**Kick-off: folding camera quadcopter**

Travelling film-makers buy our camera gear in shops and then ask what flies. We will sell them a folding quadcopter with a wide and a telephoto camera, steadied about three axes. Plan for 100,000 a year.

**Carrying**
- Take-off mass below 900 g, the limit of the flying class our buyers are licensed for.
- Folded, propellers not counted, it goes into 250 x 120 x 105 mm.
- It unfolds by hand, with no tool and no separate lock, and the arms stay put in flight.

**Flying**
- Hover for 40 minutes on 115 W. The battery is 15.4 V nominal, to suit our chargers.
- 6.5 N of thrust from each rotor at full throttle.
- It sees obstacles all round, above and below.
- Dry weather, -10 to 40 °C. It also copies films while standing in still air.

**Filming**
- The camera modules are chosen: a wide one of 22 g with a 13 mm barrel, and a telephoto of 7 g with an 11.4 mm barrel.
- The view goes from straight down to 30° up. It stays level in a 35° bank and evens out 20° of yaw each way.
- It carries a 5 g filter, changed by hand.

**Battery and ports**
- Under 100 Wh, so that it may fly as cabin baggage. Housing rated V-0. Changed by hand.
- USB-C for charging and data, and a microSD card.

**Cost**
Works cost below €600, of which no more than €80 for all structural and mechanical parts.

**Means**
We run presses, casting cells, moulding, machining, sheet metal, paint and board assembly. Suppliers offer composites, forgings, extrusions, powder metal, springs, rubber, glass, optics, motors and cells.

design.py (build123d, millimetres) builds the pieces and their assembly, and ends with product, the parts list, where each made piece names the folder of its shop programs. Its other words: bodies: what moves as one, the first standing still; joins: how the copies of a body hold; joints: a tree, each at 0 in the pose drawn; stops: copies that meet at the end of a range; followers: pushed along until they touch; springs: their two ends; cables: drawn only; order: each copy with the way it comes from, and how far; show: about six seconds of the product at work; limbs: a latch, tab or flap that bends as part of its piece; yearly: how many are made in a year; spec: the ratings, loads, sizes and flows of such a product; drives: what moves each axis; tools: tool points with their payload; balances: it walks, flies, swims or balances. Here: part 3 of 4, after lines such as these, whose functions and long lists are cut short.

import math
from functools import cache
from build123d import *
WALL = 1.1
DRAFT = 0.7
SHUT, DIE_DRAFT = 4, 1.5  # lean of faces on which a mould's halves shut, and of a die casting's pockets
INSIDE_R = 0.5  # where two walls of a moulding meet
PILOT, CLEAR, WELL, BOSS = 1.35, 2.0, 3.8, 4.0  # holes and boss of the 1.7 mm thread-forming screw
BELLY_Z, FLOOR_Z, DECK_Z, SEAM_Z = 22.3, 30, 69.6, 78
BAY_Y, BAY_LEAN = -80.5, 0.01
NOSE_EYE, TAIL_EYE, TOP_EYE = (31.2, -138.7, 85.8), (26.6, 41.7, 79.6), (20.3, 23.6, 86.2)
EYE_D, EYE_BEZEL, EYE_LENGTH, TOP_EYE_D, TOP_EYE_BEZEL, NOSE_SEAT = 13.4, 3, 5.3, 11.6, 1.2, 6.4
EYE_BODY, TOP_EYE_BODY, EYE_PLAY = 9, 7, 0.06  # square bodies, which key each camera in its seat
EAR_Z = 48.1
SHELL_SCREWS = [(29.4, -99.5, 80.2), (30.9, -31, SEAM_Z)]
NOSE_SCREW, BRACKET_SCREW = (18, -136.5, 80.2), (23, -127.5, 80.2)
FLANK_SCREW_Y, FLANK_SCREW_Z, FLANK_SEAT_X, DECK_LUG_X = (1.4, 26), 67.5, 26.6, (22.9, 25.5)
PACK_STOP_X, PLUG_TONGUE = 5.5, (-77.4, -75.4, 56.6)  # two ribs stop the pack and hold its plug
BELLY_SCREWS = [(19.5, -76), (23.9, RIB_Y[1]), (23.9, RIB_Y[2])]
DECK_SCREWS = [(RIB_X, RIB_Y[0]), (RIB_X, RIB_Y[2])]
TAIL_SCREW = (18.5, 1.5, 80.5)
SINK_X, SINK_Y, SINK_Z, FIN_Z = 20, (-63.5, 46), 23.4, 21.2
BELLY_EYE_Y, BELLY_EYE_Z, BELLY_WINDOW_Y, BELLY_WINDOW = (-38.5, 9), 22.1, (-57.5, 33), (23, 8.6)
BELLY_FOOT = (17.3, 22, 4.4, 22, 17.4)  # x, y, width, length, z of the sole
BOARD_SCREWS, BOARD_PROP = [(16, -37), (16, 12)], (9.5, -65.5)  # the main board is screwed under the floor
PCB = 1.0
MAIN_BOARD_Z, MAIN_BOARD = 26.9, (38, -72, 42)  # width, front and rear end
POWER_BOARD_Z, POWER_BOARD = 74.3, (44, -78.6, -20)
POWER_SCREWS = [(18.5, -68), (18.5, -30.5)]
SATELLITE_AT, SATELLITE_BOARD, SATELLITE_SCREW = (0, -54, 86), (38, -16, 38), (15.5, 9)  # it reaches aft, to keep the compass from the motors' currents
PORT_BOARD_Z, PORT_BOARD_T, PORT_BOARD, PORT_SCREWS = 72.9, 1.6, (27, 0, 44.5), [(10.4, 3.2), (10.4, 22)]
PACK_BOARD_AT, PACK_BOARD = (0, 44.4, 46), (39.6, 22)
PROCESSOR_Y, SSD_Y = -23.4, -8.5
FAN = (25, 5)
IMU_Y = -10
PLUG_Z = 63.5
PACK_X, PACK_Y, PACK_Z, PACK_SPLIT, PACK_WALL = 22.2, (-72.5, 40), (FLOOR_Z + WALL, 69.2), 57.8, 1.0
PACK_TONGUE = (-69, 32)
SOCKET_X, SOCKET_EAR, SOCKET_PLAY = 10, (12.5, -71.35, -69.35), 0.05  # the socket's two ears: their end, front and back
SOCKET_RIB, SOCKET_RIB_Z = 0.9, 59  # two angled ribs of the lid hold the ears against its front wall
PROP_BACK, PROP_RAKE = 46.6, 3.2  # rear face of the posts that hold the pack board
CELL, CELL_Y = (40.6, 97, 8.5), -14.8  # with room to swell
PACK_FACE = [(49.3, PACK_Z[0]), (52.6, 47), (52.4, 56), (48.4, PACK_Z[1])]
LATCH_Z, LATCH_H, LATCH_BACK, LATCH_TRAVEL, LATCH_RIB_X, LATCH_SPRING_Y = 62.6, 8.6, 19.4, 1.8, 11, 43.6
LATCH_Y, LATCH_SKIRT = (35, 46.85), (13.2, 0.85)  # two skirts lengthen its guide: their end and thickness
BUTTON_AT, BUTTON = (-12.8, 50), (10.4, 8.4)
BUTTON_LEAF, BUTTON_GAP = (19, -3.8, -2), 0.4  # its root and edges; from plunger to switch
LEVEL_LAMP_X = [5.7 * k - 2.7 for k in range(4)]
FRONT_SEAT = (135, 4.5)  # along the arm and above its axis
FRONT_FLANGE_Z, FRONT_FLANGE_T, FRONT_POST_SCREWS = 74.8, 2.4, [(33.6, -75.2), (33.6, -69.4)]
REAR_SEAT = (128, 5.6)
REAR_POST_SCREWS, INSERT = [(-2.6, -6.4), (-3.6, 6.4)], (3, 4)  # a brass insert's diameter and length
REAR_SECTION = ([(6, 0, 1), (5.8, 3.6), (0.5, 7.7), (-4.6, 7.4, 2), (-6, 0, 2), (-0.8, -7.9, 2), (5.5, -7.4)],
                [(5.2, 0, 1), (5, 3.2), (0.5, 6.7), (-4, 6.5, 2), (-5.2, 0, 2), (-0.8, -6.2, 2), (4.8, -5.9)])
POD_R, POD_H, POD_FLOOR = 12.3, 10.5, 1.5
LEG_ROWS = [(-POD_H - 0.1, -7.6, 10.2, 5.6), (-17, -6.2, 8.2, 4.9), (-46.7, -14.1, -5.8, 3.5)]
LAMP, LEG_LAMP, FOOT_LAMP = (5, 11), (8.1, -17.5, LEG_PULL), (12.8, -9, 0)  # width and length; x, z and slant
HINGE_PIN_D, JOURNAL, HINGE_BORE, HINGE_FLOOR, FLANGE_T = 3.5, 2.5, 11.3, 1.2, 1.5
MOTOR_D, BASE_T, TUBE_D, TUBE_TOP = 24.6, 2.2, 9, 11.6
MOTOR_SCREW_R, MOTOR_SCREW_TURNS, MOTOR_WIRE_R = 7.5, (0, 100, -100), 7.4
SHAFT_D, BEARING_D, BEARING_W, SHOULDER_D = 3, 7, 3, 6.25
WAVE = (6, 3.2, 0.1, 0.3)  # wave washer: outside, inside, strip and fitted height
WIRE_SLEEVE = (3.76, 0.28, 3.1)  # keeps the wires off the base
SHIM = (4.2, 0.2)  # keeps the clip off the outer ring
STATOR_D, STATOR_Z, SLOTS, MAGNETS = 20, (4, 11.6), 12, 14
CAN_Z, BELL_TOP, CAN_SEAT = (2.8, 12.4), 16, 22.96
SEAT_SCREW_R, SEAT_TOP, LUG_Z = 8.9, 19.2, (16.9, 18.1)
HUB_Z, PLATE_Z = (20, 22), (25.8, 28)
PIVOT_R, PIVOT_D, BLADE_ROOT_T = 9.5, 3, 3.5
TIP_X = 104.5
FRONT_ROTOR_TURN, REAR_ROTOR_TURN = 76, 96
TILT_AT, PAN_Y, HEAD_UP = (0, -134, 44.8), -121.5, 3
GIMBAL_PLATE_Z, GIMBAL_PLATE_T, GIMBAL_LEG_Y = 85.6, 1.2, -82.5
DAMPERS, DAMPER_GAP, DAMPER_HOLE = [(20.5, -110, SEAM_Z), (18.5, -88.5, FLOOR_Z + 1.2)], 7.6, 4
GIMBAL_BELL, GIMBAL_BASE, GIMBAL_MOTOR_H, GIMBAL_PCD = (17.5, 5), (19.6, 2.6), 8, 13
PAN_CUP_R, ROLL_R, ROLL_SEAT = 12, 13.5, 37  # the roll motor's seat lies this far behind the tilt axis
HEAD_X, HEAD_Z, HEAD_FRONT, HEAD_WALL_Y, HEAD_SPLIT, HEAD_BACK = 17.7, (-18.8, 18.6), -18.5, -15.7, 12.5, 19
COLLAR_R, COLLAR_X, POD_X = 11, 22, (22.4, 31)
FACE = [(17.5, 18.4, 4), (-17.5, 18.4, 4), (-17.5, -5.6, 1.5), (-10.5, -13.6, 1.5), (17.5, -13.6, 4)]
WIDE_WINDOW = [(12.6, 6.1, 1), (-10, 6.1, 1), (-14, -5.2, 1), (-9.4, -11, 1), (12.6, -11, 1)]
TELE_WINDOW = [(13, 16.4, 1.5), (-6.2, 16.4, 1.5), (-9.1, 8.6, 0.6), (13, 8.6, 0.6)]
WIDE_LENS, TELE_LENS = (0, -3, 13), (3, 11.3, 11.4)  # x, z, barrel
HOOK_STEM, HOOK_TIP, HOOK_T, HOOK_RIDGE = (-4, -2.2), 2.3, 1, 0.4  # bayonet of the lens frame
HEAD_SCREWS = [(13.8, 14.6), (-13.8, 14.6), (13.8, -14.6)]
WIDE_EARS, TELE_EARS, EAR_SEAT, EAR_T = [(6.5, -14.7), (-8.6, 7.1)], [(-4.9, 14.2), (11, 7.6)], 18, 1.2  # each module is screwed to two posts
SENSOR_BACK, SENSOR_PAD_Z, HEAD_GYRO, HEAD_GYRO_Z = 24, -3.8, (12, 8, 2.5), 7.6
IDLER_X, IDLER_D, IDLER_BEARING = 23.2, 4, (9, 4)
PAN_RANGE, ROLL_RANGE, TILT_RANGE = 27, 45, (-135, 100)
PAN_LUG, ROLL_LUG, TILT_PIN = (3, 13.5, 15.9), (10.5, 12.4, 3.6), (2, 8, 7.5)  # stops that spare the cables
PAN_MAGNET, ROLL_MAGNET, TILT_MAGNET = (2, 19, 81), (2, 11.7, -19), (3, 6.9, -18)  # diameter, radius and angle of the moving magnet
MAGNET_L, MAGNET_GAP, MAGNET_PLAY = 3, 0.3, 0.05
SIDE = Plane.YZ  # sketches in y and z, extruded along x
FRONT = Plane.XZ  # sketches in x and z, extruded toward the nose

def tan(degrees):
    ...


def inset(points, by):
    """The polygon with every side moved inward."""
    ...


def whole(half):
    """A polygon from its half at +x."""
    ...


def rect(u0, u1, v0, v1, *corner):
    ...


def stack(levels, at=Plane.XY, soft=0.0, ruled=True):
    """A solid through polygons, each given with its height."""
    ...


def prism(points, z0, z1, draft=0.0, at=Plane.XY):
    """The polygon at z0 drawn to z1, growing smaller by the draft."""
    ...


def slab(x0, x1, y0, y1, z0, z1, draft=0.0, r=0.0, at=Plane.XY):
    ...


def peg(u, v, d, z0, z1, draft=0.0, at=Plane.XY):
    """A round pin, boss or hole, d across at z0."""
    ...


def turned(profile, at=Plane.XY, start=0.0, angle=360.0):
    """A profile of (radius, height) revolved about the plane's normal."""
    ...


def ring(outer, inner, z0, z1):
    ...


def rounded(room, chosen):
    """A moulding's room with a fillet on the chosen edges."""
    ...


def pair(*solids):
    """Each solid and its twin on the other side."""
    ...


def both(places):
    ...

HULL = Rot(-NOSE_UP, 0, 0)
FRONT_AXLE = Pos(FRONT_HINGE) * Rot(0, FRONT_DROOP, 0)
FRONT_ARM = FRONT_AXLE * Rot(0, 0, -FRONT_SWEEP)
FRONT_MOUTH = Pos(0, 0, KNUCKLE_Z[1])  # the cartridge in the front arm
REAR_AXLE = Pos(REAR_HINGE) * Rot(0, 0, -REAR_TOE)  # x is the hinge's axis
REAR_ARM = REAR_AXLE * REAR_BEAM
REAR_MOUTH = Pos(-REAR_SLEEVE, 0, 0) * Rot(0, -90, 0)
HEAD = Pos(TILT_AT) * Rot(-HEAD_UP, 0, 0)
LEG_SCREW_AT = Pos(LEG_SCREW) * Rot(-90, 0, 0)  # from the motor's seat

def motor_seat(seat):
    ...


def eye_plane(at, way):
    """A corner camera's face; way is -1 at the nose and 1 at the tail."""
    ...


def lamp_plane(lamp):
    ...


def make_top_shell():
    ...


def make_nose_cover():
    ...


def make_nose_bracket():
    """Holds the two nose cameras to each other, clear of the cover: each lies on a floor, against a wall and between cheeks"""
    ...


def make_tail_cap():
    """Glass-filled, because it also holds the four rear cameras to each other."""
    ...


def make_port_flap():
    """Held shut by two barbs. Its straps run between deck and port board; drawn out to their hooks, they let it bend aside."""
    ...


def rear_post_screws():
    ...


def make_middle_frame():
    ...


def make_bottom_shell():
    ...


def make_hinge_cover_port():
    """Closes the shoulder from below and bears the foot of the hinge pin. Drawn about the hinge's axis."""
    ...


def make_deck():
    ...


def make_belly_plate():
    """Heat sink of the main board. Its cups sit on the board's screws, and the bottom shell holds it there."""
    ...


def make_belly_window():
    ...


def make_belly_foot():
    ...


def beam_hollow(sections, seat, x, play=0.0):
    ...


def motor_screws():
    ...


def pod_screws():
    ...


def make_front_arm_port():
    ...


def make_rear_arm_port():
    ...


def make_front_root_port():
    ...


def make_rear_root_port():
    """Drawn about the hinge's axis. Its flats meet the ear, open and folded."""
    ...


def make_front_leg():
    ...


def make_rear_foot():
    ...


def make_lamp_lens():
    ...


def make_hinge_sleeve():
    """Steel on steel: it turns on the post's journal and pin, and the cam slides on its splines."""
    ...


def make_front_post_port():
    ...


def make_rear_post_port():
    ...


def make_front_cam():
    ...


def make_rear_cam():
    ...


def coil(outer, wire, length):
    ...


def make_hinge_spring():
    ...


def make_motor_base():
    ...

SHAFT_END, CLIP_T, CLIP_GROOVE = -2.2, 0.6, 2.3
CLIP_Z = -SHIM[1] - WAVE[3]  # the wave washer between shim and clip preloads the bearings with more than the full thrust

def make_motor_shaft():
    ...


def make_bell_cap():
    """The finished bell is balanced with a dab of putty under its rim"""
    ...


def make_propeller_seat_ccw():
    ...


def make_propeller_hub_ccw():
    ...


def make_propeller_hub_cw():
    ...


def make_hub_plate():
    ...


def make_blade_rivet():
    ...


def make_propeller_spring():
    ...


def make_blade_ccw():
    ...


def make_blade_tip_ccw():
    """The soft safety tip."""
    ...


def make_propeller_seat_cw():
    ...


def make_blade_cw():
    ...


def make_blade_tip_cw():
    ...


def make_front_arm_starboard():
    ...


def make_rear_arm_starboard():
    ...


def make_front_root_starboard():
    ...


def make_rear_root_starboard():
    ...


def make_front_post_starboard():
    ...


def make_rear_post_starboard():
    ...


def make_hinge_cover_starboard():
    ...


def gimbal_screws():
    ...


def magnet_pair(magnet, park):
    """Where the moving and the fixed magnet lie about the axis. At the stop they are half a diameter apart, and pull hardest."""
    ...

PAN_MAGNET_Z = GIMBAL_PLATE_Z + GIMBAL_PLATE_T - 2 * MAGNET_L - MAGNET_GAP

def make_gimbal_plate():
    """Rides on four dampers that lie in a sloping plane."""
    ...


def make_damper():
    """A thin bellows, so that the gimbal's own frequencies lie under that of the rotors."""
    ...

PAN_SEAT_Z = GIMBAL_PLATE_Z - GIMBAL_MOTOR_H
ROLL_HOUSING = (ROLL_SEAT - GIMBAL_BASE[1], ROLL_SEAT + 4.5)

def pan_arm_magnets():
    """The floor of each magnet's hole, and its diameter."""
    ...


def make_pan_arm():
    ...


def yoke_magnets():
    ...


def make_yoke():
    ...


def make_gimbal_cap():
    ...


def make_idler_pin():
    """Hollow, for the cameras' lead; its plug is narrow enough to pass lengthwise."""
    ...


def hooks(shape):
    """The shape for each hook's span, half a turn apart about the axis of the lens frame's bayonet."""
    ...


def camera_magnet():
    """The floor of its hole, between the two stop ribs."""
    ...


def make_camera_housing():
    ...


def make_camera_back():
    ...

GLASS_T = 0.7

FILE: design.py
@cache
def make_lens_frame():
    """Twists off for a filter: two hooks turn behind the housing's wall, and their ridges click in."""
    back, front, toe = -HEAD_WALL_Y, -HEAD_FRONT, HEAD_WALL_Y + WALL + 0.1
    heel, stop = HOOK_STEM
    hook = [(HEAD_WALL_Y, heel), (HEAD_WALL_Y, stop), (toe, stop), (toe, HOOK_TIP - 1.3), (toe - HOOK_RIDGE, HOOK_TIP - 0.65), (toe, HOOK_TIP), (toe + HOOK_T, HOOK_TIP), (toe + HOOK_T, heel)]
    with BuildPart() as frame:
        add(stack([(back, FACE), (front - 0.7, inset(FACE, 0.1)), (front, inset(FACE, 0.7))], FRONT))
        for window in (WIDE_WINDOW, TELE_WINDOW):
            add([stack([(back, window), (back + 1.6, window), (front + 0.1, inset(window, -0.9))], FRONT), prism(inset(window, -0.45), back - 1, back + GLASS_T, at=FRONT)], mode=Mode.SUBTRACT)
        add(hooks(lambda *span: prism(hook, *span, at=SIDE)))
    return frame.part


# ================================================================ battery
def pack_end(z):
    way = math.copysign(1, z - PACK_SPLIT)
    return slab(-30, 30, PACK_Y[1], 55, PACK_SPLIT - way, z + way, -0.6 * (way < 0))


def pack_half(z):
    """Tray or lid, from the split to z; open toward the end cap."""
    way = math.copysign(1, z - PACK_SPLIT)
    room = slab(-PACK_X + PACK_WALL, PACK_X - PACK_WALL, PACK_Y[0] + PACK_WALL, 50, PACK_SPLIT - way / 10, z - way * PACK_WALL, 0.6, 1)
    at_floor = lambda edge: abs(edge.center().Z - z) < 2 * PACK_WALL and edge.center().Y < PACK_Y[1]
    with BuildPart() as half:
        add(prism([(-PACK_X, PACK_Y[0], 2), (PACK_X, PACK_Y[0], 2), (PACK_X, 45), (-PACK_X, 45)], PACK_SPLIT, z, 0.6))
        fillet(half.edges().filter_by(at_floor), INSIDE_R + PACK_WALL)
        add(rounded(room, at_floor), mode=Mode.SUBTRACT)
        add(pack_end(z), mode=Mode.SUBTRACT)
        add(slab(-9, 9, PACK_Y[1] - 3, PACK_Y[1] + 1.6, z - way * PACK_WALL, z - way * (PACK_WALL + 1)))  # locates the end cap
    return half.part


def board_prop(front, back, inner, outer, low):
    """A post beside the pack board."""
    top = PACK_BOARD_AT[2] + PACK_BOARD[1] / 2
    lean, rake = ((top - low) * tan(angle) for angle in (0.6, PROP_RAKE))
    return stack([(top, rect(inner, outer, front, back)), (low, rect(inner - lean, outer - lean, front - lean, back + rake))])


def board_slot():
    """The pack board slides down it before the cells go in, so that each tab is soldered from above."""
    (_, y, z), (wide, high) = PACK_BOARD_AT, PACK_BOARD
    return slab(-wide / 2 - 0.05, wide / 2 + 0.05, y - 0.03, y + PCB + 0.03, z - high / 2, 60, -0.55)


@cache
def make_battery_tray():
    with BuildPart() as tray:
        add(pack_half(PACK_Z[0]))
        add(pair(slab(PACK_X - PACK_WALL + 0.02, PACK_X - PACK_WALL / 2, *PACK_TONGUE, PACK_SPLIT, PACK_SPLIT + 0.6)))  # locates the lid
        add(pair(board_prop(36, 41, 18.9, 21.5, PACK_Z[0] + 0.5).cut(pack_end(PACK_Z[0])), board_prop(38, PROP_BACK, 18.9, 21.05, PACK_BOARD_AT[2] - PACK_BOARD[1] / 2 - 1)))
        add(board_slot(), mode=Mode.SUBTRACT)
    return tray.part


def lid_notches():
    """For the socket and for the latches."""
    return [slab(-SOCKET_X - 0.1, SOCKET_X + 0.1, PACK_Y[0] - 1, PACK_Y[0] + 2, PACK_Z[1] - PACK_WALL, PACK_SPLIT - 1, -SHUT), *pair(slab(20, 24, 34.9, 60, LATCH_Z + LATCH_H / 2 + 0.15, PACK_SPLIT - 1, -SHUT))]


@cache
def make_battery_lid():
    end, back, root = SOCKET_EAR[0] + SOCKET_PLAY, SOCKET_EAR[2] + SOCKET_PLAY, PACK_Y[0] + PACK_WALL / 2
    rib = [(end, root), (end + SOCKET_RIB, root), (end + SOCKET_RIB, back + SOCKET_RIB), (SOCKET_X + SOCKET_PLAY, back + SOCKET_RIB), (SOCKET_X + SOCKET_PLAY, back), (end, back)]
    with BuildPart() as lid:
        add(pack_half(PACK_Z[1]))
        add(pair(prism(rib, PACK_Z[1] - PACK_WALL / 2, SOCKET_RIB_Z, 0.55)))  # takes the push of the plug
        add(pair(slab(20, PACK_X - PACK_WALL / 2 + 0.03, PACK_TONGUE[0] - 0.2, PACK_TONGUE[1] + 0.2, PACK_SPLIT - 1, PACK_SPLIT + 0.7)), mode=Mode.SUBTRACT)
        add(pair(slab(LATCH_RIB_X, 21.6, LATCH_Y[0] - 1.1, LATCH_Y[0] - 0.08, PACK_Z[1] - 0.5, LATCH_Z + 1.5, 0.55)))  # guides the latch
        add(lid_notches(), mode=Mode.SUBTRACT)
    return lid.part


def pack_cap(wall=0.0):
    side = prism(inset([(30, PACK_Z[0] - 3), (PACK_FACE[0][0] - 0.6, PACK_Z[0] - 3), *[(*p, 3) for p in PACK_FACE[1:-1]], (PACK_FACE[-1][0] - 0.9, PACK_Z[1] + 3), (30, PACK_Z[1] + 3)], wall), -30, 30, at=SIDE)
    section = lambda by, low: whole([(PACK_X - by, PACK_Z[0] + by, low - wall), (PACK_X - by, PACK_Z[1] - by, 2 - wall)])
    return stack([(wall - PACK_Y[1], section(wall, 2)), (-47, section(wall + 0.08, 2.6)), (-55, section(wall + 0.17, 9))], FRONT) & side


def latch_window():
    return slab(18, 30, LATCH_Z - LATCH_H / 2 - 0.15, LATCH_Z + LATCH_H / 2 + 0.15, -46.95, -39, -0.6, at=FRONT)


@cache
def make_battery_cap():
    (bx, bz), (bw, bh), board_top = BUTTON_AT, BUTTON, PACK_BOARD_AT[2] + PACK_BOARD[1] / 2
    rail, end = LATCH_H / 2 - LATCH_SKIRT[1] - 0.65, LATCH_BACK - LATCH_TRAVEL
    ribs = [slab(LATCH_RIB_X - 1, LATCH_RIB_X, LATCH_Z - 3.3, LATCH_Z + 3.3, -41, -53, -0.55, at=FRONT),  # the spring's seat
            *[slab(LATCH_RIB_X - 0.5, end, z - 0.45, z + 0.45, -41, -53, -0.55, at=FRONT) for z in (LATCH_Z - rail, LATCH_Z + rail)],  # rails inside the latch's skirts, and its stop
            *[slab(LATCH_RIB_X - 0.5, end, z - 0.7, z + 0.7, -LATCH_Y[1] - 0.1, -53, -0.55, at=FRONT) for z in (LATCH_Z - rail - 0.7, LATCH_Z + rail + 0.7)],  # and behind them
            slab(5, 6, board_top + 0.1, board_top + 3, -43, -53, -0.55, at=FRONT)]  # keeps the board in its slot
    at_rear = lambda solid: solid.faces().filter_by(lambda face: face.normal_at().Y > 0.8).edges()
    room = pack_cap(PACK_WALL)
    room = room.fillet(INSIDE_R, at_rear(room)).cut(*pair(*ribs))
    room = room.fillet(INSIDE_R, at_rear(room).filter_by(lambda edge: abs(edge.center().Z - LATCH_Z) < rail and abs(edge.center().X) < end - 1 and edge.length > 3))  # the ribs' roots
    with BuildPart() as cap:
        add(pack_cap())
        add(pair(stack([(-PACK_Y[1] - 0.2, rect(21, 26.4, 56.2, PACK_Z[1] - 0.05)), (-48.2, rect(21, 22.3, 56.4, PACK_Z[1] - 0.25))], FRONT)))
        add(room, mode=Mode.SUBTRACT)
        add(pair(latch_window()), mode=Mode.SUBTRACT)
        add(slab(bx - bw / 2, bx + bw / 2, bz - bh / 2, bz + bh / 2, -50, -54, r=2, at=FRONT), mode=Mode.SUBTRACT)
        add([slab(x - 0.55, x + 0.55, bz - 1.35, bz + 1.35, -50, -54, at=FRONT) for x in LEVEL_LAMP_X], mode=Mode.SUBTRACT)
    return cap.part


LATCH_POCKET = 23


@cache
def make_battery_latch():
    """Button and hook in one; the hook catches behind the end wall of the frame's flank. The button rises to a lip, so that a pinch draws the pack."""
    (front, back), (end, thick), half = LATCH_Y, LATCH_SKIRT, LATCH_H / 2
    plan = [(LATCH_BACK, front), (22.2, front + 0.1), (23.9, 37.2), (23.9, 38.1), (22.2, 38.15), (22.2, 40.2), (25.6, 40.4, 0.5), (26.7, 43.7, 0.6), (24.2, back - 0.15, 0.8), (LATCH_BACK, back)]
    with BuildPart() as latch:
        add(prism(plan, -6, 6))
        add(slab(30, 50, -half, half, LATCH_BACK, 28, DRAFT, at=SIDE), mode=Mode.INTERSECT)
        add(slab(40.4, 46.4, -half - 0.7, half + 0.7, LATCH_BACK, PACK_X - PACK_WALL - 0.1, at=SIDE))  # wings keep it in the cap
        add([slab(front, back, *sorted((side * half, side * (half - thick))), LATCH_BACK, end, 0.55, at=SIDE) for side in (1, -1)])
        add(peg(LATCH_SPRING_Y, 0, 4.3, LATCH_BACK - 1, LATCH_POCKET, DRAFT, SIDE), mode=Mode.SUBTRACT)
    return latch.part


LATCH_SPRING = (3.8, 0.45, 16.2)  # 5 N as it sits


@cache
def make_latch_spring():
    return coil(*LATCH_SPRING[:2], LATCH_POCKET - LATCH_RIB_X)


@cache
def make_power_button():
    """A key on a leaf, whose root is bonded into the cap."""
    (w, h), (root, *edges) = BUTTON, BUTTON_LEAF
    with BuildPart() as button:
        add(slab(-w / 2 + 0.2, w / 2 - 0.2, -h / 2 + 0.2, h / 2 - 0.2, 0, 1.7, r=1.8))
        add(slab(-w / 2 - 0.8, w / 2 + 0.8, -h / 2 - 0.8, h / 2 + 0.8, 0, -1, r=2.5))
        add([slab(w / 2 - 1, root, *edges, 0, -1), slab(root, root + 5, *edges, 0.3, -1)])
        add(peg(0, 0, 2.6, -0.5, BUTTON_GAP - 3.2, 2))  # presses the switch
    return button.part


@cache
def make_light_guide():
    with BuildPart() as guide:
        add(slab(LEVEL_LAMP_X[0] - 1.5, LEVEL_LAMP_X[-1] + 1.5, -1.6, 1.6, 0, -1.2))
        add([slab(x - 0.5, x + 0.5, -1.3, 1.3, 0, 1.1) for x in LEVEL_LAMP_X])
    return guide.part


# ================================================================ boards, bare
def board(x, y0, y1, holes=(), corner=1.5, thick=PCB):
    with BuildPart() as bare:
        with BuildSketch():
            with Locations((0, (y0 + y1) / 2)):
                RectangleRounded(x, y1 - y0, corner)
            for u, v, d in holes:
                with Locations((u, v)):
                    Circle(d / 2, mode=Mode.SUBTRACT)
        extrude(amount=thick)
    return bare.part


MAIN_HOLES = [(*p, CLEAR) for p in both(BOARD_SCREWS)]
POWER_HOLES = [(*p, CLEAR) for p in both(POWER_SCREWS)]
SATELLITE_HOLES = [(*p, CLEAR) for p in both([SATELLITE_SCREW])]
PORT_HOLES = [(*p, CLEAR) for p in both(PORT_SCREWS)]
LAMP_BOARD_T = 0.8


@cache
def make_main_board():
    return board(*MAIN_BOARD, MAIN_HOLES)


@cache
def make_power_board():
    return board(*POWER_BOARD, POWER_HOLES)


@cache
def make_satellite_board():
    return board(*SATELLITE_BOARD, SATELLITE_HOLES)


@cache
def make_port_board():
    return board(*PORT_BOARD, PORT_HOLES, thick=PORT_BOARD_T)


@cache
def make_pack_board():
    return board(PACK_BOARD[0], -PACK_BOARD[1] / 2, PACK_BOARD[1] / 2, corner=0.5)


@cache
def make_lamp_board():
    return board(LAMP[1] - 0.2, -LAMP[0] / 2 + 0.1, LAMP[0] / 2 - 0.1, corner=1.8, thick=LAMP_BOARD_T)


CHIP, CHIP_H, PAD_T = (18, 12), 1.6, 1
PROCESSOR, RADIO, RADIO_Y = (22, 16), (16, 12), 22.4


@cache
def make_thermal_pad():
    """Self-adhesive, and squeezed by a fifth."""
    return block(*CHIP, PAD_T)


# ================================================================ bought parts
def block(w, d, h):
    with BuildPart() as part:
        Box(w, d, h, align=(Align.CENTER, Align.CENTER, Align.MIN))
    return part.part


def revolved(profile):
    with BuildPart() as part:
        add(turned(profile))
    return part.part


@cache
def make_tapping_screw(length):
    with BuildPart() as screw:
        add(turned([(0, -length), (0.15, -length), (0.85, 1.36 - length), (0.85, 0), (1.6, 0), (1.6, 0.82), (1.1, 1.41), (0, 1.41)]))
        add([slab(-0.8, 0.8, -0.18, 0.18, 0.6, 2), slab(-0.18, 0.18, -0.8, 0.8, 0.6, 2)], mode=Mode.SUBTRACT)
    return screw.part


@cache
def make_cap_screw(d, length):
    """ISO 4762, M1.6 or M2; all are set with thread locker."""
    head = {1.6: 3, 2: 3.8}[d]
    with BuildPart() as screw:
        add(turned([(0, -length), (0.38 * d, -length), (d / 2, 0.12 * d - length), (d / 2, 0), (head / 2, 0), (head / 2, 0.9 * d), (head / 2 - 0.1, d), (0, d)]))
        with BuildSketch(Plane.XY.offset(d)):
            RegularPolygon(0.75, 6, major_radius=False)
        extrude(amount=-0.55 * d, mode=Mode.SUBTRACT)
    return screw.part


@cache
def make_dowel():
    d, length, _ = TILT_PIN
    return revolved([(0, 0), (d / 2 - 0.2, 0), (d / 2, 0.2), (d / 2, length - 0.2), (d / 2 - 0.2, length), (0, length)])


@cache
def make_washer():
    return coil(5, 1.4, 0.3)


@cache
def make_wave_washer():
    """Bowed, as it sits."""
    outer, inner, strip, high = WAVE
    with BuildPart() as washer:
        with BuildSketch(FRONT):
            with BuildLine():
                for z in (0, strip):
                    ThreePointArc((-outer / 2, z), (0, z + high - strip), (outer / 2, z))
                for side in (1, -1):
                    Line((side * outer / 2, 0), (side * outer / 2, strip))
            make_face()
        extrude(amount=outer, both=True)
        add(ring(outer - 0.02, inner, -1, 1), mode=Mode.INTERSECT)
    return washer.part


@cache
def make_insert():
    return revolved(rect(1, INSERT[0] / 2, -INSERT[1], 0))


@cache
def make_magnet(d):
    return revolved([(0, 0), (d / 2 - 0.15, 0), (d / 2, 0.2), (d / 2, MAGNET_L - 0.2), (d / 2 - 0.15, MAGNET_L), (0, MAGNET_L)])


@cache
def make_clip():
    with BuildPart() as clip:
        add(ring(6, CLIP_GROOVE, 0, CLIP_T))
        add(prism([(0, -0.97), (1.6, -0.97), (3.2, -1.6), (3.2, 1.6), (1.6, 0.97), (0, 0.97)], -1, 1), mode=Mode.SUBTRACT)
    return clip.part


@cache
def make_bearing_ring(outer, inner, width):
    return coil(outer, (outer - inner) / 2, width)


@cache
def make_stator():
    """Twelve wound teeth."""
    low, high = STATOR_Z
    with BuildPart() as stator:
        add(ring(TUBE_D + 2.6, TUBE_D + 0.04, low, high))
        with PolarLocations(7.3, SLOTS), Locations((0, 0, (low + high) / 2)):
            Box(3.6, 2.7, high - low + 1.6)
        add([turned(rect(8.9, STATOR_D / 2, low, high), start=360 / SLOTS * k - 12, angle=24) for k in range(SLOTS)])
    return stator.part


@cache
def make_magnet_can():
    """A steel ring with fourteen bonded magnets."""
    inner = MOTOR_D / 2 - 0.8
    with BuildPart() as can:
        add(ring(MOTOR_D, 2 * inner, *CAN_Z))
        add([turned(rect(STATOR_D / 2 + 0.3, inner, *STATOR_Z), start=360 / MAGNETS * k, angle=20) for k in range(MAGNETS)])
    return can.part


@cache
def make_gimbal_stator():
    """From the rotor's outer face; base with its Hall sensors, windings and bearing sleeve."""
    d, t = GIMBAL_BASE
    with BuildPart() as stator:
        add(turned([(2.25, 1.3), (3.6, 1.3), (3.6, 1.8), (7, 1.8), (7, 4.6), (3.6, 4.6), (3.6, GIMBAL_MOTOR_H - t), (d / 2, GIMBAL_MOTOR_H - t), (d / 2, GIMBAL_MOTOR_H), (2.25, GIMBAL_MOTOR_H)]))
        add([peg(x, y, 1.6, GIMBAL_MOTOR_H - t - 0.1, 9) for x, y in gimbal_screws()], mode=Mode.SUBTRACT)
    return stator.part


@cache
def make_gimbal_rotor():
    d, h = GIMBAL_BELL
    return revolved([(1.5, 0), (d / 2, 0), (d / 2, h), (7.3, h), (7.3, 1), (2.2, 1), (2.2, GIMBAL_MOTOR_H - 0.3), (1.5, GIMBAL_MOTOR_H - 0.3)])


def vision_camera(lens, body, back):
    """A round lens and bezel on a square body."""
    with BuildPart() as camera:
        add([turned(lens), slab(-body / 2, body / 2, -body / 2, body / 2, lens[-1][1], back, r=0.6)])
    return camera.part


@cache
def make_fisheye_camera():
    r = EYE_D / 2
    return vision_camera([(0, 1.5), (2, 1.5, 1.8), (3.7, 0.7), (4.2, 0.7), (4.6, 1), (r - 0.7, 1), (r, 0.3), (r, 1 - EYE_BEZEL), (0, 1 - EYE_BEZEL)], EYE_BODY, 1.5 - EYE_LENGTH)


@cache
def make_upward_camera():
    r = TOP_EYE_D / 2
    return vision_camera([(0, 0), (1.8, 0, 1.5), (3, -0.6), (4.2, -0.6), (4.6, 0), (r, 0), (r, -TOP_EYE_BEZEL), (0, -TOP_EYE_BEZEL)], TOP_EYE_BODY, -5.5)


def camera_ears(lens, ears):
    """Each reaches from the module's axis to a post."""
    for x, z in ears:
        u, v = x - lens[0], z - lens[1]
        reach = math.hypot(u, v)
        ear = slab(0, reach + 1.8, -1.8, 1.8, -EAR_SEAT, -EAR_SEAT - EAR_T, r=1.7).cut(peg(reach, 0, 1.7, 0, -30))
        yield Rot(0, 0, math.degrees(math.atan2(v, u))) * ear


@cache
def make_wide_camera():
    """Lens of 12 mm and 4/3 sensor, looking along +z."""
    r = WIDE_LENS[2] / 2
    with BuildPart() as camera:
        add(turned([(0, -0.3), (1.6, -0.3, 1.4), (3, -1.2), (3.6, -1.2), (4.4, -0.6), (r - 0.6, -0.6), (r, -1.2), (r, -4.1), (7.9, -4.1), (7.9, -EAR_SEAT), (0, -EAR_SEAT)]))
        add([slab(-11, 11, -9.5, 7.9, -EAR_SEAT, -SENSOR_BACK, r=1), *camera_ears(WIDE_LENS, WIDE_EARS)])
    return camera.part


@cache
def make_tele_camera():
    r = TELE_LENS[2] / 2
    with BuildPart() as camera:
        add([turned([(0, -0.4), (2.4, -0.4, 2), (4.4, -1.2), (4.8, -0.2), (r, -0.2), (r, -26), (0, -26)]), *camera_ears(TELE_LENS, TELE_EARS)])
    return camera.part


def pane(window):
    with BuildPart() as glass:
        add(prism(inset(window, -0.38), 0, GLASS_T))
    return glass.part


@cache
def make_blower():
    """It draws through its face and blows out at -y. Case and wheel in one"""
    size, high = FAN
    with BuildPart() as blower:
        add(prism([(-size / 2, 0), (size / 2, 0), (size / 2, size, 8), (-size / 2, size, 8)], 0, high))
        add([peg(0, size / 2, size - 2, 0.6, high - 0.6), slab(1 - size / 2, size / 2 - 1, -1, size / 2, 0.6, high - 0.6), peg(0, size / 2, 17, 1, high)], mode=Mode.SUBTRACT)
        add([peg(0, size / 2, 10, 0, high - 0.8), *[Pos(0, size / 2, 0) * Rot(0, 0, 24 * k) * slab(4.5, 10.4, -0.2, 0.2, 1, high - 1) for k in range(15)]])
    return blower.part


BLADES_X = [2.6 * k - 6.5 for k in range(6)]


@cache
def make_battery_plug():
    with BuildPart() as plug:
        add([slab(-10, 10, -78.2, PACK_Y[0] - 0.3, PLUG_Z - 4, POWER_BOARD_Z), slab(-7.5, 7.5, PLUG_TONGUE[0] + 0.04, PLUG_TONGUE[1] - 0.04, PLUG_TONGUE[2] + 0.3, PLUG_Z)])
        add([slab(x - 0.3, x + 0.3, PACK_Y[0] - 1, PACK_Y[0] + 5, PLUG_Z - 2.5, PLUG_Z + 2.5) for x in BLADES_X])
    return plug.part


@cache
def make_battery_socket():
    with BuildPart() as socket:
        add(slab(-SOCKET_X, SOCKET_X, PACK_Y[0], PACK_Y[0] + 7, PACK_SPLIT + 0.05, PACK_Z[1] - PACK_WALL))
        add(slab(-SOCKET_EAR[0], *SOCKET_EAR, SOCKET_RIB_Z, PACK_Z[1] - PACK_WALL - INSIDE_R))
        add([slab(x - 0.33, x + 0.33, PACK_Y[0] - 1, PACK_Y[0] + 5.5, PLUG_Z - 3, PLUG_Z + 3) for x in BLADES_X], mode=Mode.SUBTRACT)
    return socket.part


@cache
def make_usb_socket():
    """Its mouth is flush with the port board's edge."""
    with BuildPart() as usb:
        add(slab(-4.5, 4.5, 0, 3.2, 0, 7.3, r=1.5, at=FRONT))
        add(slab(-4.2, 4.2, 0.3, 2.9, -1, 6.3, r=1.2, at=FRONT), mode=Mode.SUBTRACT)
        add(slab(-3.35, 3.35, 1.25, 1.95, 1, 6.5, at=FRONT))
    return usb.part


@cache
def make_card_slot():
    """Hangs under the port board, between the flap's straps."""
    with BuildPart() as slot:
        add(slab(-7, 7, -15, 0, -1.5, 0))
        add(slab(-5.6, 5.6, -14, 1, -1.2, -0.35), mode=Mode.SUBTRACT)
    return slot.part


# ================================================================ where things lie
# Corners are counted front port, front starboard, rear port, rear starboard.
def starboard(place):
    """The twin place on the other side, for a piece that is even about its own x-z plane or mirrored in it."""
    at = Plane(place)
    flip = lambda v: Vector(-v.X, v.Y, v.Z)
    return Plane(flip(at.origin), flip(at.x_dir), flip(at.z_dir)).location


def sides(*places):
    return [twin for place in places for twin in (place, starboard(place))]


OVER = Rot(180, 0, 0)
LOOK_AHEAD, LOOK_AFT = Rot(90, 0, 0), Rot(-90, 0, 0)
ARMS = sides(HULL * FRONT_ARM, HULL * REAR_ARM)
FRONT_AXLES, REAR_AXLES = sides(HULL * FRONT_AXLE), sides(HULL * REAR_AXLE)
MOUTHS = sides(HULL * FRONT_ARM * FRONT_MOUTH, HULL * REAR_AXLE * REAR_MOUTH)
SEATS = sides(ARMS[0] * motor_seat(FRONT_SEAT), ARMS[2] * motor_seat(REAR_SEAT))
ROTORS = sides(SEATS[0] * Rot(0, 0, FRONT_ROTOR_TURN), SEATS[2] * Rot(0, 0, REAR_ROTOR_TURN))
PIVOTS = [[rotor * Rot(0, 0, turn) * Pos(PIVOT_R, 0, 0) for turn in (0, 180)] for rotor in ROTORS]
BLADE_Z = PLATE_Z[0] - BLADE_ROOT_T / 2  # a wave washer under its root holds a blade against the plate
CLOCKWISE, COUNTERCLOCKWISE = (0, 3), (1, 2)
LAMPS = [seat * lamp_plane(lamp).location for seat, lamp in zip(SEATS, (LEG_LAMP, LEG_LAMP, FOOT_LAMP, FOOT_LAMP))]
EYES = sides(HULL * eye_plane(NOSE_EYE, -1).location, HULL * eye_plane(TAIL_EYE, 1).location) + [HULL * Pos(0, y, BELLY_EYE_Z) * OVER for y in BELLY_EYE_Y]
PAN = HULL * Pos(0, PAN_Y, 0)
YOKE = HULL * Pos(TILT_AT)
CAMERA = HULL * HEAD
GIMBAL_MOTORS = [PAN * Pos(0, 0, PAN_SEAT_Z) * Rot(0, 0, 90), YOKE * Pos(0, ROLL_SEAT - GIMBAL_MOTOR_H, 0) * LOOK_AFT * Rot(0, 0, -90), YOKE * Pos(COLLAR_X + 0.5 - GIMBAL_BELL[1], 0, 0) * Rot(0, 90, 0)]
IDLER = YOKE * Pos(-IDLER_X, 0, 0) * Rot(0, -90, 0)
CAPS = sides(YOKE * Pos(POD_X[1], 0, 0) * Rot(0, 90, 0)) + [YOKE * Pos(0, ROLL_HOUSING[1], 0) * LOOK_AFT]
SMALL_MAGNETS = [PAN * Pos(*magnet_pair(PAN_MAGNET, PAN_RANGE)[1], PAN_MAGNET_Z + MAGNET_L + MAGNET_GAP), *[PAN * place for place, _ in pan_arm_magnets()], YOKE * yoke_magnets()[0][0]]
LARGE_MAGNETS = [YOKE * yoke_magnets()[1][0], CAMERA * camera_magnet()]
LATCHES = sides(HULL * Pos(0, 0, LATCH_Z))[:1] + [HULL * Pos(0, 0, LATCH_Z) * Rot(0, 180, 0)]
LATCH_SPRINGS = sides(HULL * Pos(LATCH_RIB_X, LATCH_SPRING_Y, LATCH_Z) * Rot(0, 90, 0))
MAIN_BOARD_AT = HULL * Pos(0, 0, MAIN_BOARD_Z + PCB) * Rot(0, 180, 0)
THERMAL_PADS = [HULL * Pos(0, y, SINK_Z + WALL) for y in (PROCESSOR_Y, SSD_Y, RADIO_Y)] + [CAMERA * Pos(0, HEAD_WALL_Y + SENSOR_BACK, SENSOR_PAD_Z) * LOOK_AFT]
PACK_BOARD_PLACE = HULL * Pos(PACK_BOARD_AT) * LOOK_AFT

BLOWER = HULL * Pos(0, BAY_Y, FLOOR_Z) * Rot(90 - math.degrees(BAY_LEAN), 0, 0)
PACK_INSIDE_Y = 51.4
POWER_KEY = HULL * Pos(BUTTON_AT[0], PACK_INSIDE_Y - 0.3, BUTTON_AT[1]) * LOOK_AFT
ANTENNA = (22, 3, 0.6)


def antenna_place(corner):
    """On the inner wall of a front leg, or of a rear beam."""
    if corner < 2:
        (z0, x0, _, _), (z1, x1, _, _) = LEG_ROWS[1:]
        down = Vector(x1 + 0.3 - x0, 0, z1 + 1 - z0).normalized()
        return SEATS[corner] * Plane(Vector(x0 + 1, 0, z0) + down * 12, down, (-down.Z, 0, down.X)).location
    (a, b), (c, d) = ([Vector(x, *hollow[k][:2]) for k in (6, 0)] for x, hollow in ((x, beam_hollow(REAR_SECTION, REAR_SEAT, x)) for x in (45, 67)))
    port = ARMS[2] * Plane((a + b + c + d) / 4, c + d - a - b, (c + d - a - b).cross(b + d - a - c)).location
    return sides(port)[corner - 2]


def down(places, lift=0.0):
    """Screws driven downward in the hull."""
    return [HULL * Pos(x, y, z + lift) for x, y, z in places]


def up(places, drop=0.0):
    return [place * OVER for place in down(places, -drop)]


def level(places, z):
    return [(*p[:2], z) for p in places]


SCREWS = {
    "top shell": up(both(SHELL_SCREWS), 1.2),
    "nose": up(both([NOSE_SCREW]), 1.2),
    "bottom shell": up(level(both(BELLY_SCREWS), FLOOR_Z), 1.2),
    "deck": down(level(both(DECK_SCREWS), DECK_Z), WALL),
    "power board": down(level(both(POWER_SCREWS), POWER_BOARD_Z), PCB),
    "port board": down(level(both(PORT_SCREWS), PORT_BOARD_Z), PORT_BOARD_T),
    "tail": down(both([TAIL_SCREW]), WALL),
    "satellite": up(both([(SATELLITE_SCREW[0], SATELLITE_AT[1] + SATELLITE_SCREW[1], SATELLITE_AT[2])])),
    **{f"pod {k}": [seat * Pos(x, y, -POD_H - 1.2) * OVER for x, y in pod_screws()] for k, seat in enumerate(SEATS)},
}
STUB_SCREWS = {
    "main board": up(level(both(BOARD_SCREWS), MAIN_BOARD_Z)),
    "flanks": sides(*[HULL * Pos(FLANK_SEAT_X, y, FLANK_SCREW_Z) * Rot(0, 90, 0) for y in FLANK_SCREW_Y]),
    **{f"leg {k}": [place] for k, place in enumerate(sides(SEATS[0] * LEG_SCREW_AT))},
}
SHORT_SCREWS = {
    "bracket": up(both([BRACKET_SCREW]), 1.2),
    **{f"seat {k}": [rotor * Pos(side * SEAT_SCREW_R, 0, BELL_TOP + 1.2) for side in (1, -1)] for k, rotor in enumerate(ROTORS)},
    "pan": [GIMBAL_MOTORS[0] * Pos(x, y, GIMBAL_MOTOR_H + GIMBAL_PLATE_T) for x, y in gimbal_screws()],
    "roll": [GIMBAL_MOTORS[1] * Pos(x, y, GIMBAL_MOTOR_H + 1.6) for x, y in gimbal_screws()],
    "camera": [CAMERA * Pos(x, HEAD_SPLIT + 1.2, z) * LOOK_AFT for x, z in HEAD_SCREWS],
    "modules": [CAMERA * Pos(x, HEAD_WALL_Y + EAR_SEAT + EAR_T, z) * LOOK_AFT for x, z in WIDE_EARS + TELE_EARS],
}
PIN_END = -HINGE_BORE - HINGE_FLOOR - 0.15
POST_SCREWS = down(level(both(FRONT_POST_SCREWS), FRONT_FLANGE_Z + 2))
HINGE_SCREWS = [mouth * Pos(0, 0, PIN_END - under) * OVER for mouth, under in zip(MOUTHS, (1.6, 1.6, 0.3, 0.3))]
INSERTS = up(level(both(rear_post_screws()), EAR_Z))

if __name__ == "__main__":
    spring, cam_spring, shim = make_propeller_spring(), make_hinge_spring(), coil(SHIM[0], (SHIM[0] - SHAFT_D) / 2 - 0.03, SHIM[1])
    inner_ring, outer_ring = make_bearing_ring(4.3, SHAFT_D, BEARING_W), make_bearing_ring(BEARING_D, 4.4, BEARING_W)
    bearings = [seat * Pos(0, 0, z) for seat in SEATS for z in (0, TUBE_TOP - BEARING_W)]
    cell, antenna, belly_foot = block(*CELL), block(*ANTENNA), make_belly_foot()
    assembly = Compound(children=[
        HULL * make_middle_frame(),  # Middle frame-1
        HULL * make_top_shell(),  # Top shell-1
        HULL * make_nose_cover(),  # Nose cover-1
        HULL * make_nose_bracket(),  # Nose bracket-1
        HULL * make_tail_cap(),  # Tail cap-1
        HULL * make_port_flap(),  # Port flap-1
        HULL * make_bottom_shell(),  # Bottom shell-1
        HULL * make_deck(),  # Deck-1
        HULL * make_belly_plate(),  # Belly plate-1
        HULL * Pos(0, BELLY_WINDOW_Y[0], FIN_Z + 0.1) * make_belly_window(),  # Light window-1
        HULL * Pos(0, BELLY_WINDOW_Y[1], FIN_Z + 0.1) * make_belly_window(),  # Belly window-1
        *[HULL * Pos(x, y, SINK_Z) * belly_foot for x, y in both([BELLY_FOOT[:2]])],  # Belly foot
        FRONT_AXLES[0] * make_hinge_cover_port(),  # Hinge cover port-1
        FRONT_AXLES[1] * make_hinge_cover_starboard(),  # Hinge cover starboard-1
        ARMS[0] * make_front_arm_port(),  # Front arm port-1
        ARMS[1] * make_front_arm_starboard(),  # Front arm starboard-1
        ARMS[2] * make_rear_arm_port(),  # Rear arm port-1
        ARMS[3] * make_rear_arm_starboard(),  # Rear arm starboard-1
        ARMS[0] * make_front_root_port(),  # Front root port-1
        ARMS[1] * make_front_root_starboard(),  # Front root starboard-1
        REAR_AXLES[0] * make_rear_root_port(),  # Rear root port-1
        REAR_AXLES[1] * make_rear_root_starboard(),  # Rear root starboard-1
        MOUTHS[0] * make_front_post_port(),  # Front post port-1
        MOUTHS[1] * make_front_post_starboard(),  # Front post starboard-1
        MOUTHS[2] * make_rear_post_port(),  # Rear post port-1
        MOUTHS[3] * make_rear_post_starboard(),  # Rear post starboard-1
        *[mouth * make_hinge_sleeve() for mouth in MOUTHS],  # Hinge sleeve
        *[mouth * make_front_cam() for mouth in MOUTHS[:2]],  # Front cam
        *[mouth * make_rear_cam() for mouth in MOUTHS[2:]],  # Rear cam
        *[mouth * Pos(0, 0, -HINGE_BORE) * cam_spring for mouth in MOUTHS],  # Hinge spring
        *[mouth * Pos(0, 0, PIN_END - 0.3) * make_washer() for mouth in MOUTHS[2:]],  # Hinge washer
        *[place * make_insert() for place in INSERTS],  # Insert
        *[place * make_cap_screw(2, 5) for place in HINGE_SCREWS[:2] + [insert * Pos(0, 0, FLANGE_T) for insert in INSERTS]],  # Hinge screw
        *[seat * make_front_leg() for seat in SEATS[:2]],  # Front leg
        *[seat * make_rear_foot() for seat in SEATS[2:]],  # Rear foot
        *[lamp * make_lamp_lens() for lamp in LAMPS],  # Lamp lens
        *[lamp * Pos(0, 0, -2 - LAMP_BOARD_T) * make_lamp_board() for lamp in LAMPS],  # Lamp board
        *[antenna_place(corner) * antenna for corner in range(4)],  # Antenna
        *[seat * make_motor_base() for seat in SEATS],  # Motor base
        *[seat * Pos(-MOTOR_WIRE_R, 0, 0) * coil(*WIRE_SLEEVE) for seat in SEATS],  # Wire sleeve
        *[seat * make_stator() for seat in SEATS],  # Stator
        *[place * outer_ring for place in bearings],  # Motor bearing outer
        *[place * inner_ring for place in bearings],  # Motor bearing inner
        *[rotor * Pos(0, 0, -SHIM[1]) * shim for rotor in ROTORS],  # Shaft shim
        *[rotor * make_motor_shaft() for rotor in ROTORS],  # Motor shaft
        *[rotor * Pos(0, 0, CLIP_Z - CLIP_T) * make_clip() for rotor in ROTORS],  # Shaft clip
        *[rotor * Pos(0, 0, CLIP_Z) * Rot(0, 0, 90) * make_wave_washer() for rotor in ROTORS],  # Preload washer
        *[rotor * make_magnet_can() for rotor in ROTORS],  # Magnet can
        *[rotor * make_bell_cap() for rotor in ROTORS],  # Bell cap
        *[ROTORS[k] * make_propeller_seat_cw() for k in CLOCKWISE],  # Propeller seat CW
        *[ROTORS[k] * make_propeller_seat_ccw() for k in COUNTERCLOCKWISE],  # Propeller seat CCW
        *[rotor * Pos(0, 0, BELL_TOP) * spring for rotor in ROTORS],  # Propeller spring
        *[ROTORS[k] * make_propeller_hub_cw() for k in CLOCKWISE],  # Propeller hub CW
        *[ROTORS[k] * make_propeller_hub_ccw() for k in COUNTERCLOCKWISE],  # Propeller hub CCW
        *[pivot * Pos(0, 0, HUB_Z[1]) * Rot(0, 0, 90) * make_wave_washer() for pivots in PIVOTS for pivot in pivots],  # Blade washer
        *[rotor * make_hub_plate() for rotor in ROTORS],  # Hub plate
        *[pivot * make_blade_rivet() for pivots in PIVOTS for pivot in pivots],  # Blade rivet
        *[pivot * Pos(0, 0, BLADE_Z) * make_blade_cw() for k in CLOCKWISE for pivot in PIVOTS[k]],  # Blade CW
        *[pivot * Pos(0, 0, BLADE_Z) * make_blade_ccw() for k in COUNTERCLOCKWISE for pivot in PIVOTS[k]],  # Blade CCW
        *[pivot * Pos(TIP_X, 0, BLADE_Z) * make_blade_tip_cw() for k in CLOCKWISE for pivot in PIVOTS[k]],  # Soft tip CW
        *[pivot * Pos(TIP_X, 0, BLADE_Z) * make_blade_tip_ccw() for k in COUNTERCLOCKWISE for pivot in PIVOTS[k]],  # Soft tip CCW
        *[place * make_cap_screw(2, 4) for place in [seat * Pos(x, y, -POD_FLOOR) * OVER for seat in SEATS for x, y in motor_screws()] + HINGE_SCREWS[2:] + POST_SCREWS],  # Screw M2
        HULL * make_gimbal_plate(),  # Gimbal plate-1
        *[place * make_damper() for place in down(both(DAMPERS))],  # Damper
        PAN * make_pan_arm(),  # Pan arm-1
        YOKE * make_yoke(),  # Yoke-1
        *[place * make_gimbal_stator() for place in GIMBAL_MOTORS],  # Gimbal stator
        *[place * make_gimbal_rotor() for place in GIMBAL_MOTORS],  # Gimbal rotor
        *[place * make_gimbal_cap() for place in CAPS],  # Gimbal cap
        IDLER * make_bearing_ring(IDLER_BEARING[0], 5.7, IDLER_BEARING[1]),  # Idler bearing outer-1
        IDLER * make_bearing_ring(5.6, IDLER_D, IDLER_BEARING[1]),  # Idler bearing inner-1
        IDLER * Pos(0, 0, IDLER_BEARING[1]) * make_idler_pin(),  # Idler pin-1
        YOKE * Pos(-IDLER_X - IDLER_BEARING[1], -TILT_PIN[2], 0) * Rot(0, 90, 0) * make_dowel(),  # Tilt stop-1
        CAMERA * make_camera_housing(),  # Camera housing-1
        CAMERA * make_camera_back(),  # Camera back-1
        CAMERA * make_lens_frame(),  # Lens frame-1
        CAMERA * Pos(0, HEAD_WALL_Y, 0) * LOOK_AHEAD * pane(WIDE_WINDOW),  # Wide window-1
        CAMERA * Pos(0, HEAD_WALL_Y, 0) * LOOK_AHEAD * pane(TELE_WINDOW),  # Tele window-1
        CAMERA * Pos(WIDE_LENS[0], HEAD_WALL_Y, WIDE_LENS[1]) * LOOK_AHEAD * make_wide_camera(),  # Wide camera-1
        CAMERA * Pos(TELE_LENS[0], HEAD_WALL_Y, TELE_LENS[1]) * LOOK_AHEAD * make_tele_camera(),  # Tele camera-1
        CAMERA * Pos(0, HEAD_BACK - WALL, HEAD_GYRO_Z) * LOOK_AHEAD * block(*HEAD_GYRO),  # Head gyro-1
        *[place * make_magnet(PAN_MAGNET[0]) for place in SMALL_MAGNETS],  # Park magnet
        *[place * make_magnet(TILT_MAGNET[0]) for place in LARGE_MAGNETS],  # Tilt magnet
        *[place * make_fisheye_camera() for place in EYES],  # Fisheye camera
        *[place * make_upward_camera() for place in down(both([TOP_EYE]))],  # Upward camera
        MAIN_BOARD_AT * make_main_board(),  # Main board-1
        MAIN_BOARD_AT * Pos(0, PROCESSOR_Y, PCB) * block(*PROCESSOR, CHIP_H),  # Processor-1
        MAIN_BOARD_AT * Pos(0, RADIO_Y, PCB) * block(*RADIO, CHIP_H),  # Radio-1
        MAIN_BOARD_AT * Pos(0, SSD_Y, PCB) * block(*CHIP, CHIP_H),  # SSD-1
        MAIN_BOARD_AT * Pos(0, BELLY_WINDOW_Y[1], PCB) * block(14, 5, 3.6),  # Rangefinder-1
        *[place * make_thermal_pad() for place in THERMAL_PADS],  # Thermal pad
        HULL * Pos(0, 0, POWER_BOARD_Z) * make_power_board(),  # Power board-1
        HULL * make_battery_plug(),  # Battery plug-1
        HULL * Pos(SATELLITE_AT) * make_satellite_board(),  # Satellite board-1
        HULL * Pos(SATELLITE_AT) * Pos(0, 0, PCB) * block(18, 18, 4),  # Patch antenna-1
        HULL * Pos(0, 0, PORT_BOARD_Z) * make_port_board(),  # Port board-1
        HULL * Pos(0, PORT_BOARD[2], PORT_BOARD_Z + PORT_BOARD_T) * make_usb_socket(),  # USB socket-1
        HULL * Pos(0, PORT_BOARD[2], PORT_BOARD_Z) * make_card_slot(),  # Card slot-1
        HULL * Pos(0, IMU_Y, DECK_Z + WALL) * block(20, 16, 8),  # Inertial module-1
        BLOWER * make_blower(),  # Blower-1
        HULL * make_battery_tray(),  # Battery tray-1
        HULL * make_battery_lid(),  # Battery lid-1
        HULL * make_battery_cap(),  # Battery cap-1
        *[HULL * Pos(0, CELL_Y, PACK_Z[0] + PACK_WALL + k * CELL[2]) * cell for k in range(4)],  # Cell
        HULL * make_battery_socket(),  # Battery socket-1
        PACK_BOARD_PLACE * make_pack_board(),  # Pack board-1
        POWER_KEY * make_power_button(),  # Power button-1
        HULL * Pos(0, PACK_INSIDE_Y, BUTTON_AT[1]) * LOOK_AFT * make_light_guide(),  # Light guide-1
        *[place * make_battery_latch() for place in LATCHES],  # Battery latch
        *[place * make_latch_spring() for place in LATCH_SPRINGS],  # Latch spring
        *[place * make_tapping_screw(5) for places in SCREWS.values() for place in places],  # Tapping screw
        *[place * make_tapping_screw(4) for places in STUB_SCREWS.values() for place in places],  # Short tapping screw
        *[place * make_cap_screw(1.6, 4) for places in SHORT_SCREWS.values() for place in places],  # Screw M1.6
    ])


# ================================================================ product
GREY, DARK, BLACK = "#787b80 plastic", "#3a3c40 plastic", "#232427 plastic"
GIMBAL_PAINT = "#3c3d41 paint"


def made(name, material, finish, **more):
    return {name: {"folder": name.lower().replace(" ", "_"), "material": material, "finish": finish, **more}}


def handed(name, material, finish, **more):
    return made(f"{name} port", material, finish, **more) | made(f"{name} starboard", material, finish, **more)


def bought(name, what, finish=None, material=None, grams=None, **more):
    return {name: {"bought": what, **{k: v for k, v in dict(finish=finish, material=material, grams=grams).items() if v}, **more}}


def tapped(d, start, end):
    return {"male": False, "d": d, "pitch": {1.6: 0.35, 2: 0.4}[d], "from": list(start), "to": list(end)}


GIMBAL_MOTOR = "hollow-shaft gimbal motor 1404 with bearings and Hall angle sensors, 16 V"
MOTOR_KIT = "frameless brushless outrunner motor 2008, 12 slots, 14 magnets, 15.4 V, 130 W peak"
WAVE_WASHER = "wave washer 3.2 x 6 x 0.1, free height 0.6, 8 N at 0.3"
PIECES = (
    made("Middle frame", "PA6-GF30", GREY) | made("Top shell", "PC-ABS", GREY) | made("Nose cover", "PC-ABS", GREY) | made("Tail cap", "PA6-GF30", DARK)
    | made("Nose bracket", "aluminium A380", "aluminium") | made("Light window", "PC", "clear", folder="belly_window")
    | made("Port flap", "TPU", DARK) | made("Bottom shell", "PC-ABS", GREY) | made("Deck", "PA6-GF30", BLACK) | made("Belly plate", "aluminium A380", "aluminium")
    | made("Belly window", "PC", "#2a2a2e plastic") | made("Belly foot", "rubber NBR", "#6e7175 rubber") | handed("Hinge cover", "PA6-GF30", GREY)
    | handed("Front arm", "PA6-GF30", GREY) | handed("Rear arm", "PA6-GF30", GREY) | handed("Front root", "PA6-GF30", GREY) | handed("Rear root", "PA6-GF30", GREY)
    | handed("Front post", "alloy steel 42CrMo4", "blackened steel") | handed("Rear post", "alloy steel 42CrMo4", "blackened steel")
    | made("Hinge sleeve", "alloy steel 42CrMo4", "blackened steel") | made("Front cam", "alloy steel 42CrMo4", "blackened steel") | made("Rear cam", "alloy steel 42CrMo4", "blackened steel") | made("Hinge spring", "spring steel", "steel")
    | made("Front leg", "PA6-GF30", GREY) | made("Rear foot", "PA6-GF30", GREY) | made("Lamp lens", "PC", "#4a463e plastic") | made("Lamp board", "FR4", "black")
    | made("Motor base", "aluminium A380", "#2a2b2e paint") | made("Motor shaft", "stainless steel 420", "steel")
    | made("Bell cap", "aluminium A380", "#2a2b2e paint") | made("Propeller seat CW", "PA6-GF30", BLACK) | made("Propeller seat CCW", "PA6-GF30", BLACK) | made("Propeller spring", "stainless steel 304", "steel")
    | made("Propeller hub CW", "PA6-GF30", BLACK) | made("Propeller hub CCW", "PA6-GF30", BLACK) | made("Hub plate", "PA6-GF30", DARK) | made("Blade rivet", "stainless steel 304", "steel", set=True)
    | made("Blade CW", "PA6-GF30", "#46484c plastic") | made("Blade CCW", "PA6-GF30", "#46484c plastic")
    | made("Soft tip CW", "TPU", "#f0641e plastic") | made("Soft tip CCW", "TPU", "#f0641e plastic")
    | made("Gimbal plate", "aluminium 5052-H32", "black paint") | made("Damper", "silicone", "dark grey rubber") | made("Pan arm", "magnesium AZ91D", GIMBAL_PAINT)
    | made("Yoke", "magnesium AZ91D", GIMBAL_PAINT) | made("Gimbal cap", "PC-ABS", DARK) | made("Idler pin", "stainless steel 303", "steel")
    | made("Camera housing", "magnesium AZ91D", GIMBAL_PAINT) | made("Camera back", "magnesium AZ91D", GIMBAL_PAINT) | made("Lens frame", "PC-ABS", "#4a4b4f plastic")
    | made("Main board", "FR4", "black") | made("Power board", "FR4", "black") | made("Satellite board", "FR4", "black") | made("Port board", "FR4", "black")
    | made("Pack board", "FR4", "green") | made("Thermal pad", "silicone", "#6f9fd0 rubber")
    | made("Battery tray", "PC-ABS V0", DARK) | made("Battery lid", "PC-ABS V0", DARK) | made("Battery cap", "PC-ABS V0", DARK) | made("Battery latch", "PBT V0", DARK)
    | made("Latch spring", "stainless steel 304", "steel") | made("Power button", "PC-ABS V0", DARK) | made("Light guide", "PC V0", "clear")
    | bought("Hinge washer", "ISO7089 M2") | bought("Insert", "INSERT M2x4", "brass") | bought("Hinge screw", "ISO4762 M2x5", "blackened steel") | bought("Screw M2", "ISO4762 M2x4", "blackened steel")
    | bought("Screw M1.6", "ISO4762 M1.6x4", "blackened steel") | bought("Tapping screw", "TAPPING 1.7x5", "blackened steel") | bought("Short tapping screw", "TAPPING 1.7x4", "blackened steel")
    | bought("Shaft shim", "brass shim 3 x 4.2 x 0.2", "brass", "brass") | bought("Shaft clip", "DIN6799 2.3") | bought("Motor bearing outer", "BEARING 683") | bought("Motor bearing inner", "BEARING 683")
    | bought("Preload washer", WAVE_WASHER, "steel", "spring steel", flexible=True) | bought("Blade washer", WAVE_WASHER, "steel", "spring steel", flexible=True)
    | bought("Idler bearing outer", "BEARING 684") | bought("Idler bearing inner", "BEARING 684") | bought("Tilt stop", "ISO2338 2x8")
    | bought("Park magnet", "MAGNET 2x3") | bought("Tilt magnet", "MAGNET 3x3")
    | bought("Wire sleeve", "silicone-coated glass sleeving 3.2 mm, cut to length", "black rubber", "silicone")
    | bought("Stator", MOTOR_KIT, "copper", "copper", 13) | bought("Magnet can", MOTOR_KIT, "#242426 paint", "steel", 8)
    | bought("Gimbal stator", GIMBAL_MOTOR, "black paint", "steel", 4.5, threads=[tapped(1.6, (x, y, GIMBAL_MOTOR_H), (x, y, GIMBAL_MOTOR_H - GIMBAL_BASE[1])) for x, y in gimbal_screws()])
    | bought("Gimbal rotor", GIMBAL_MOTOR, "black paint", "steel", 3.5)
    | bought("Wide camera", "camera module, 4/3 sensor 20 MP, 12 mm f/2.8 lens, 3.3 V", "#16181a plastic", "glass", 22)
    | bought("Tele camera", "camera module, 1/2 inch sensor 12 MP, f/4.4 telephoto lens, 3.3 V", "#16181a plastic", "glass", 7)
    | bought("Wide window", "coated glass 0.7 mm, cut to size", "clear", "glass", 0.7) | bought("Tele window", "coated glass 0.7 mm, cut to size", "clear", "glass", 0.3)
    | bought("Head gyro", "six-axis MEMS gyro module 3.3 V", "green plastic", "FR4", 0.8)
    | bought("Fisheye camera", "fisheye vision camera module 3.3 V", "#17181b plastic", "glass", 1.3) | bought("Upward camera", "wide-angle vision camera module 3.3 V", "#2c2c31 plastic", "glass", 1.2)
    | bought("Processor", "image processor module with memory, clock and power management, shielded, 3.3 V 6 W", "steel", "steel", 2) | bought("SSD", "solder-down NVMe SSD module 1 TB 3.3 V 2 W", "black plastic", "epoxy", 1)
    | bought("Radio", "shielded 2.4 and 5.8 GHz video radio module with clock and four front ends, 3.3 V 2 W", "steel", "steel", 1.2) | bought("Rangefinder", "infrared time-of-flight rangefinder 3.3 V", "black plastic", "PC", 0.5)
    | bought("Inertial module", "damped inertial and pressure module 3.3 V", "steel", "steel", 12) | bought("Blower", "blower fan 25 x 5, 3.3 V 0.5 W", "black plastic", "PBT", 3.5)
    | bought("Patch antenna", "ceramic GNSS patch antenna 18 x 18 x 4", "#d9b99b plastic", "ceramic", 6) | bought("Antenna", "printed dipole antenna 2.4 and 5.8 GHz", "black plastic", "FR4", 0.2)
    | bought("Battery plug", "six-blade battery connector 40 A, male", "black plastic", "PBT", 3) | bought("Battery socket", "six-blade battery connector 40 A, female", "black plastic", "PBT", 3)
    | bought("USB socket", "USB-C receptacle, 24 contacts, 5 A", "steel", "steel", 0.9) | bought("Card slot", "push-push microSD card socket", "steel", "steel", 0.6)
    | bought("Cell", "lithium polymer pouch cell 3.85 V 5000 mAh", "aluminium", "aluminium", 73)
)


CORNERS = ("front port", "front starboard", "rear port", "rear starboard")
HAND = (1, -1, 1, -1)
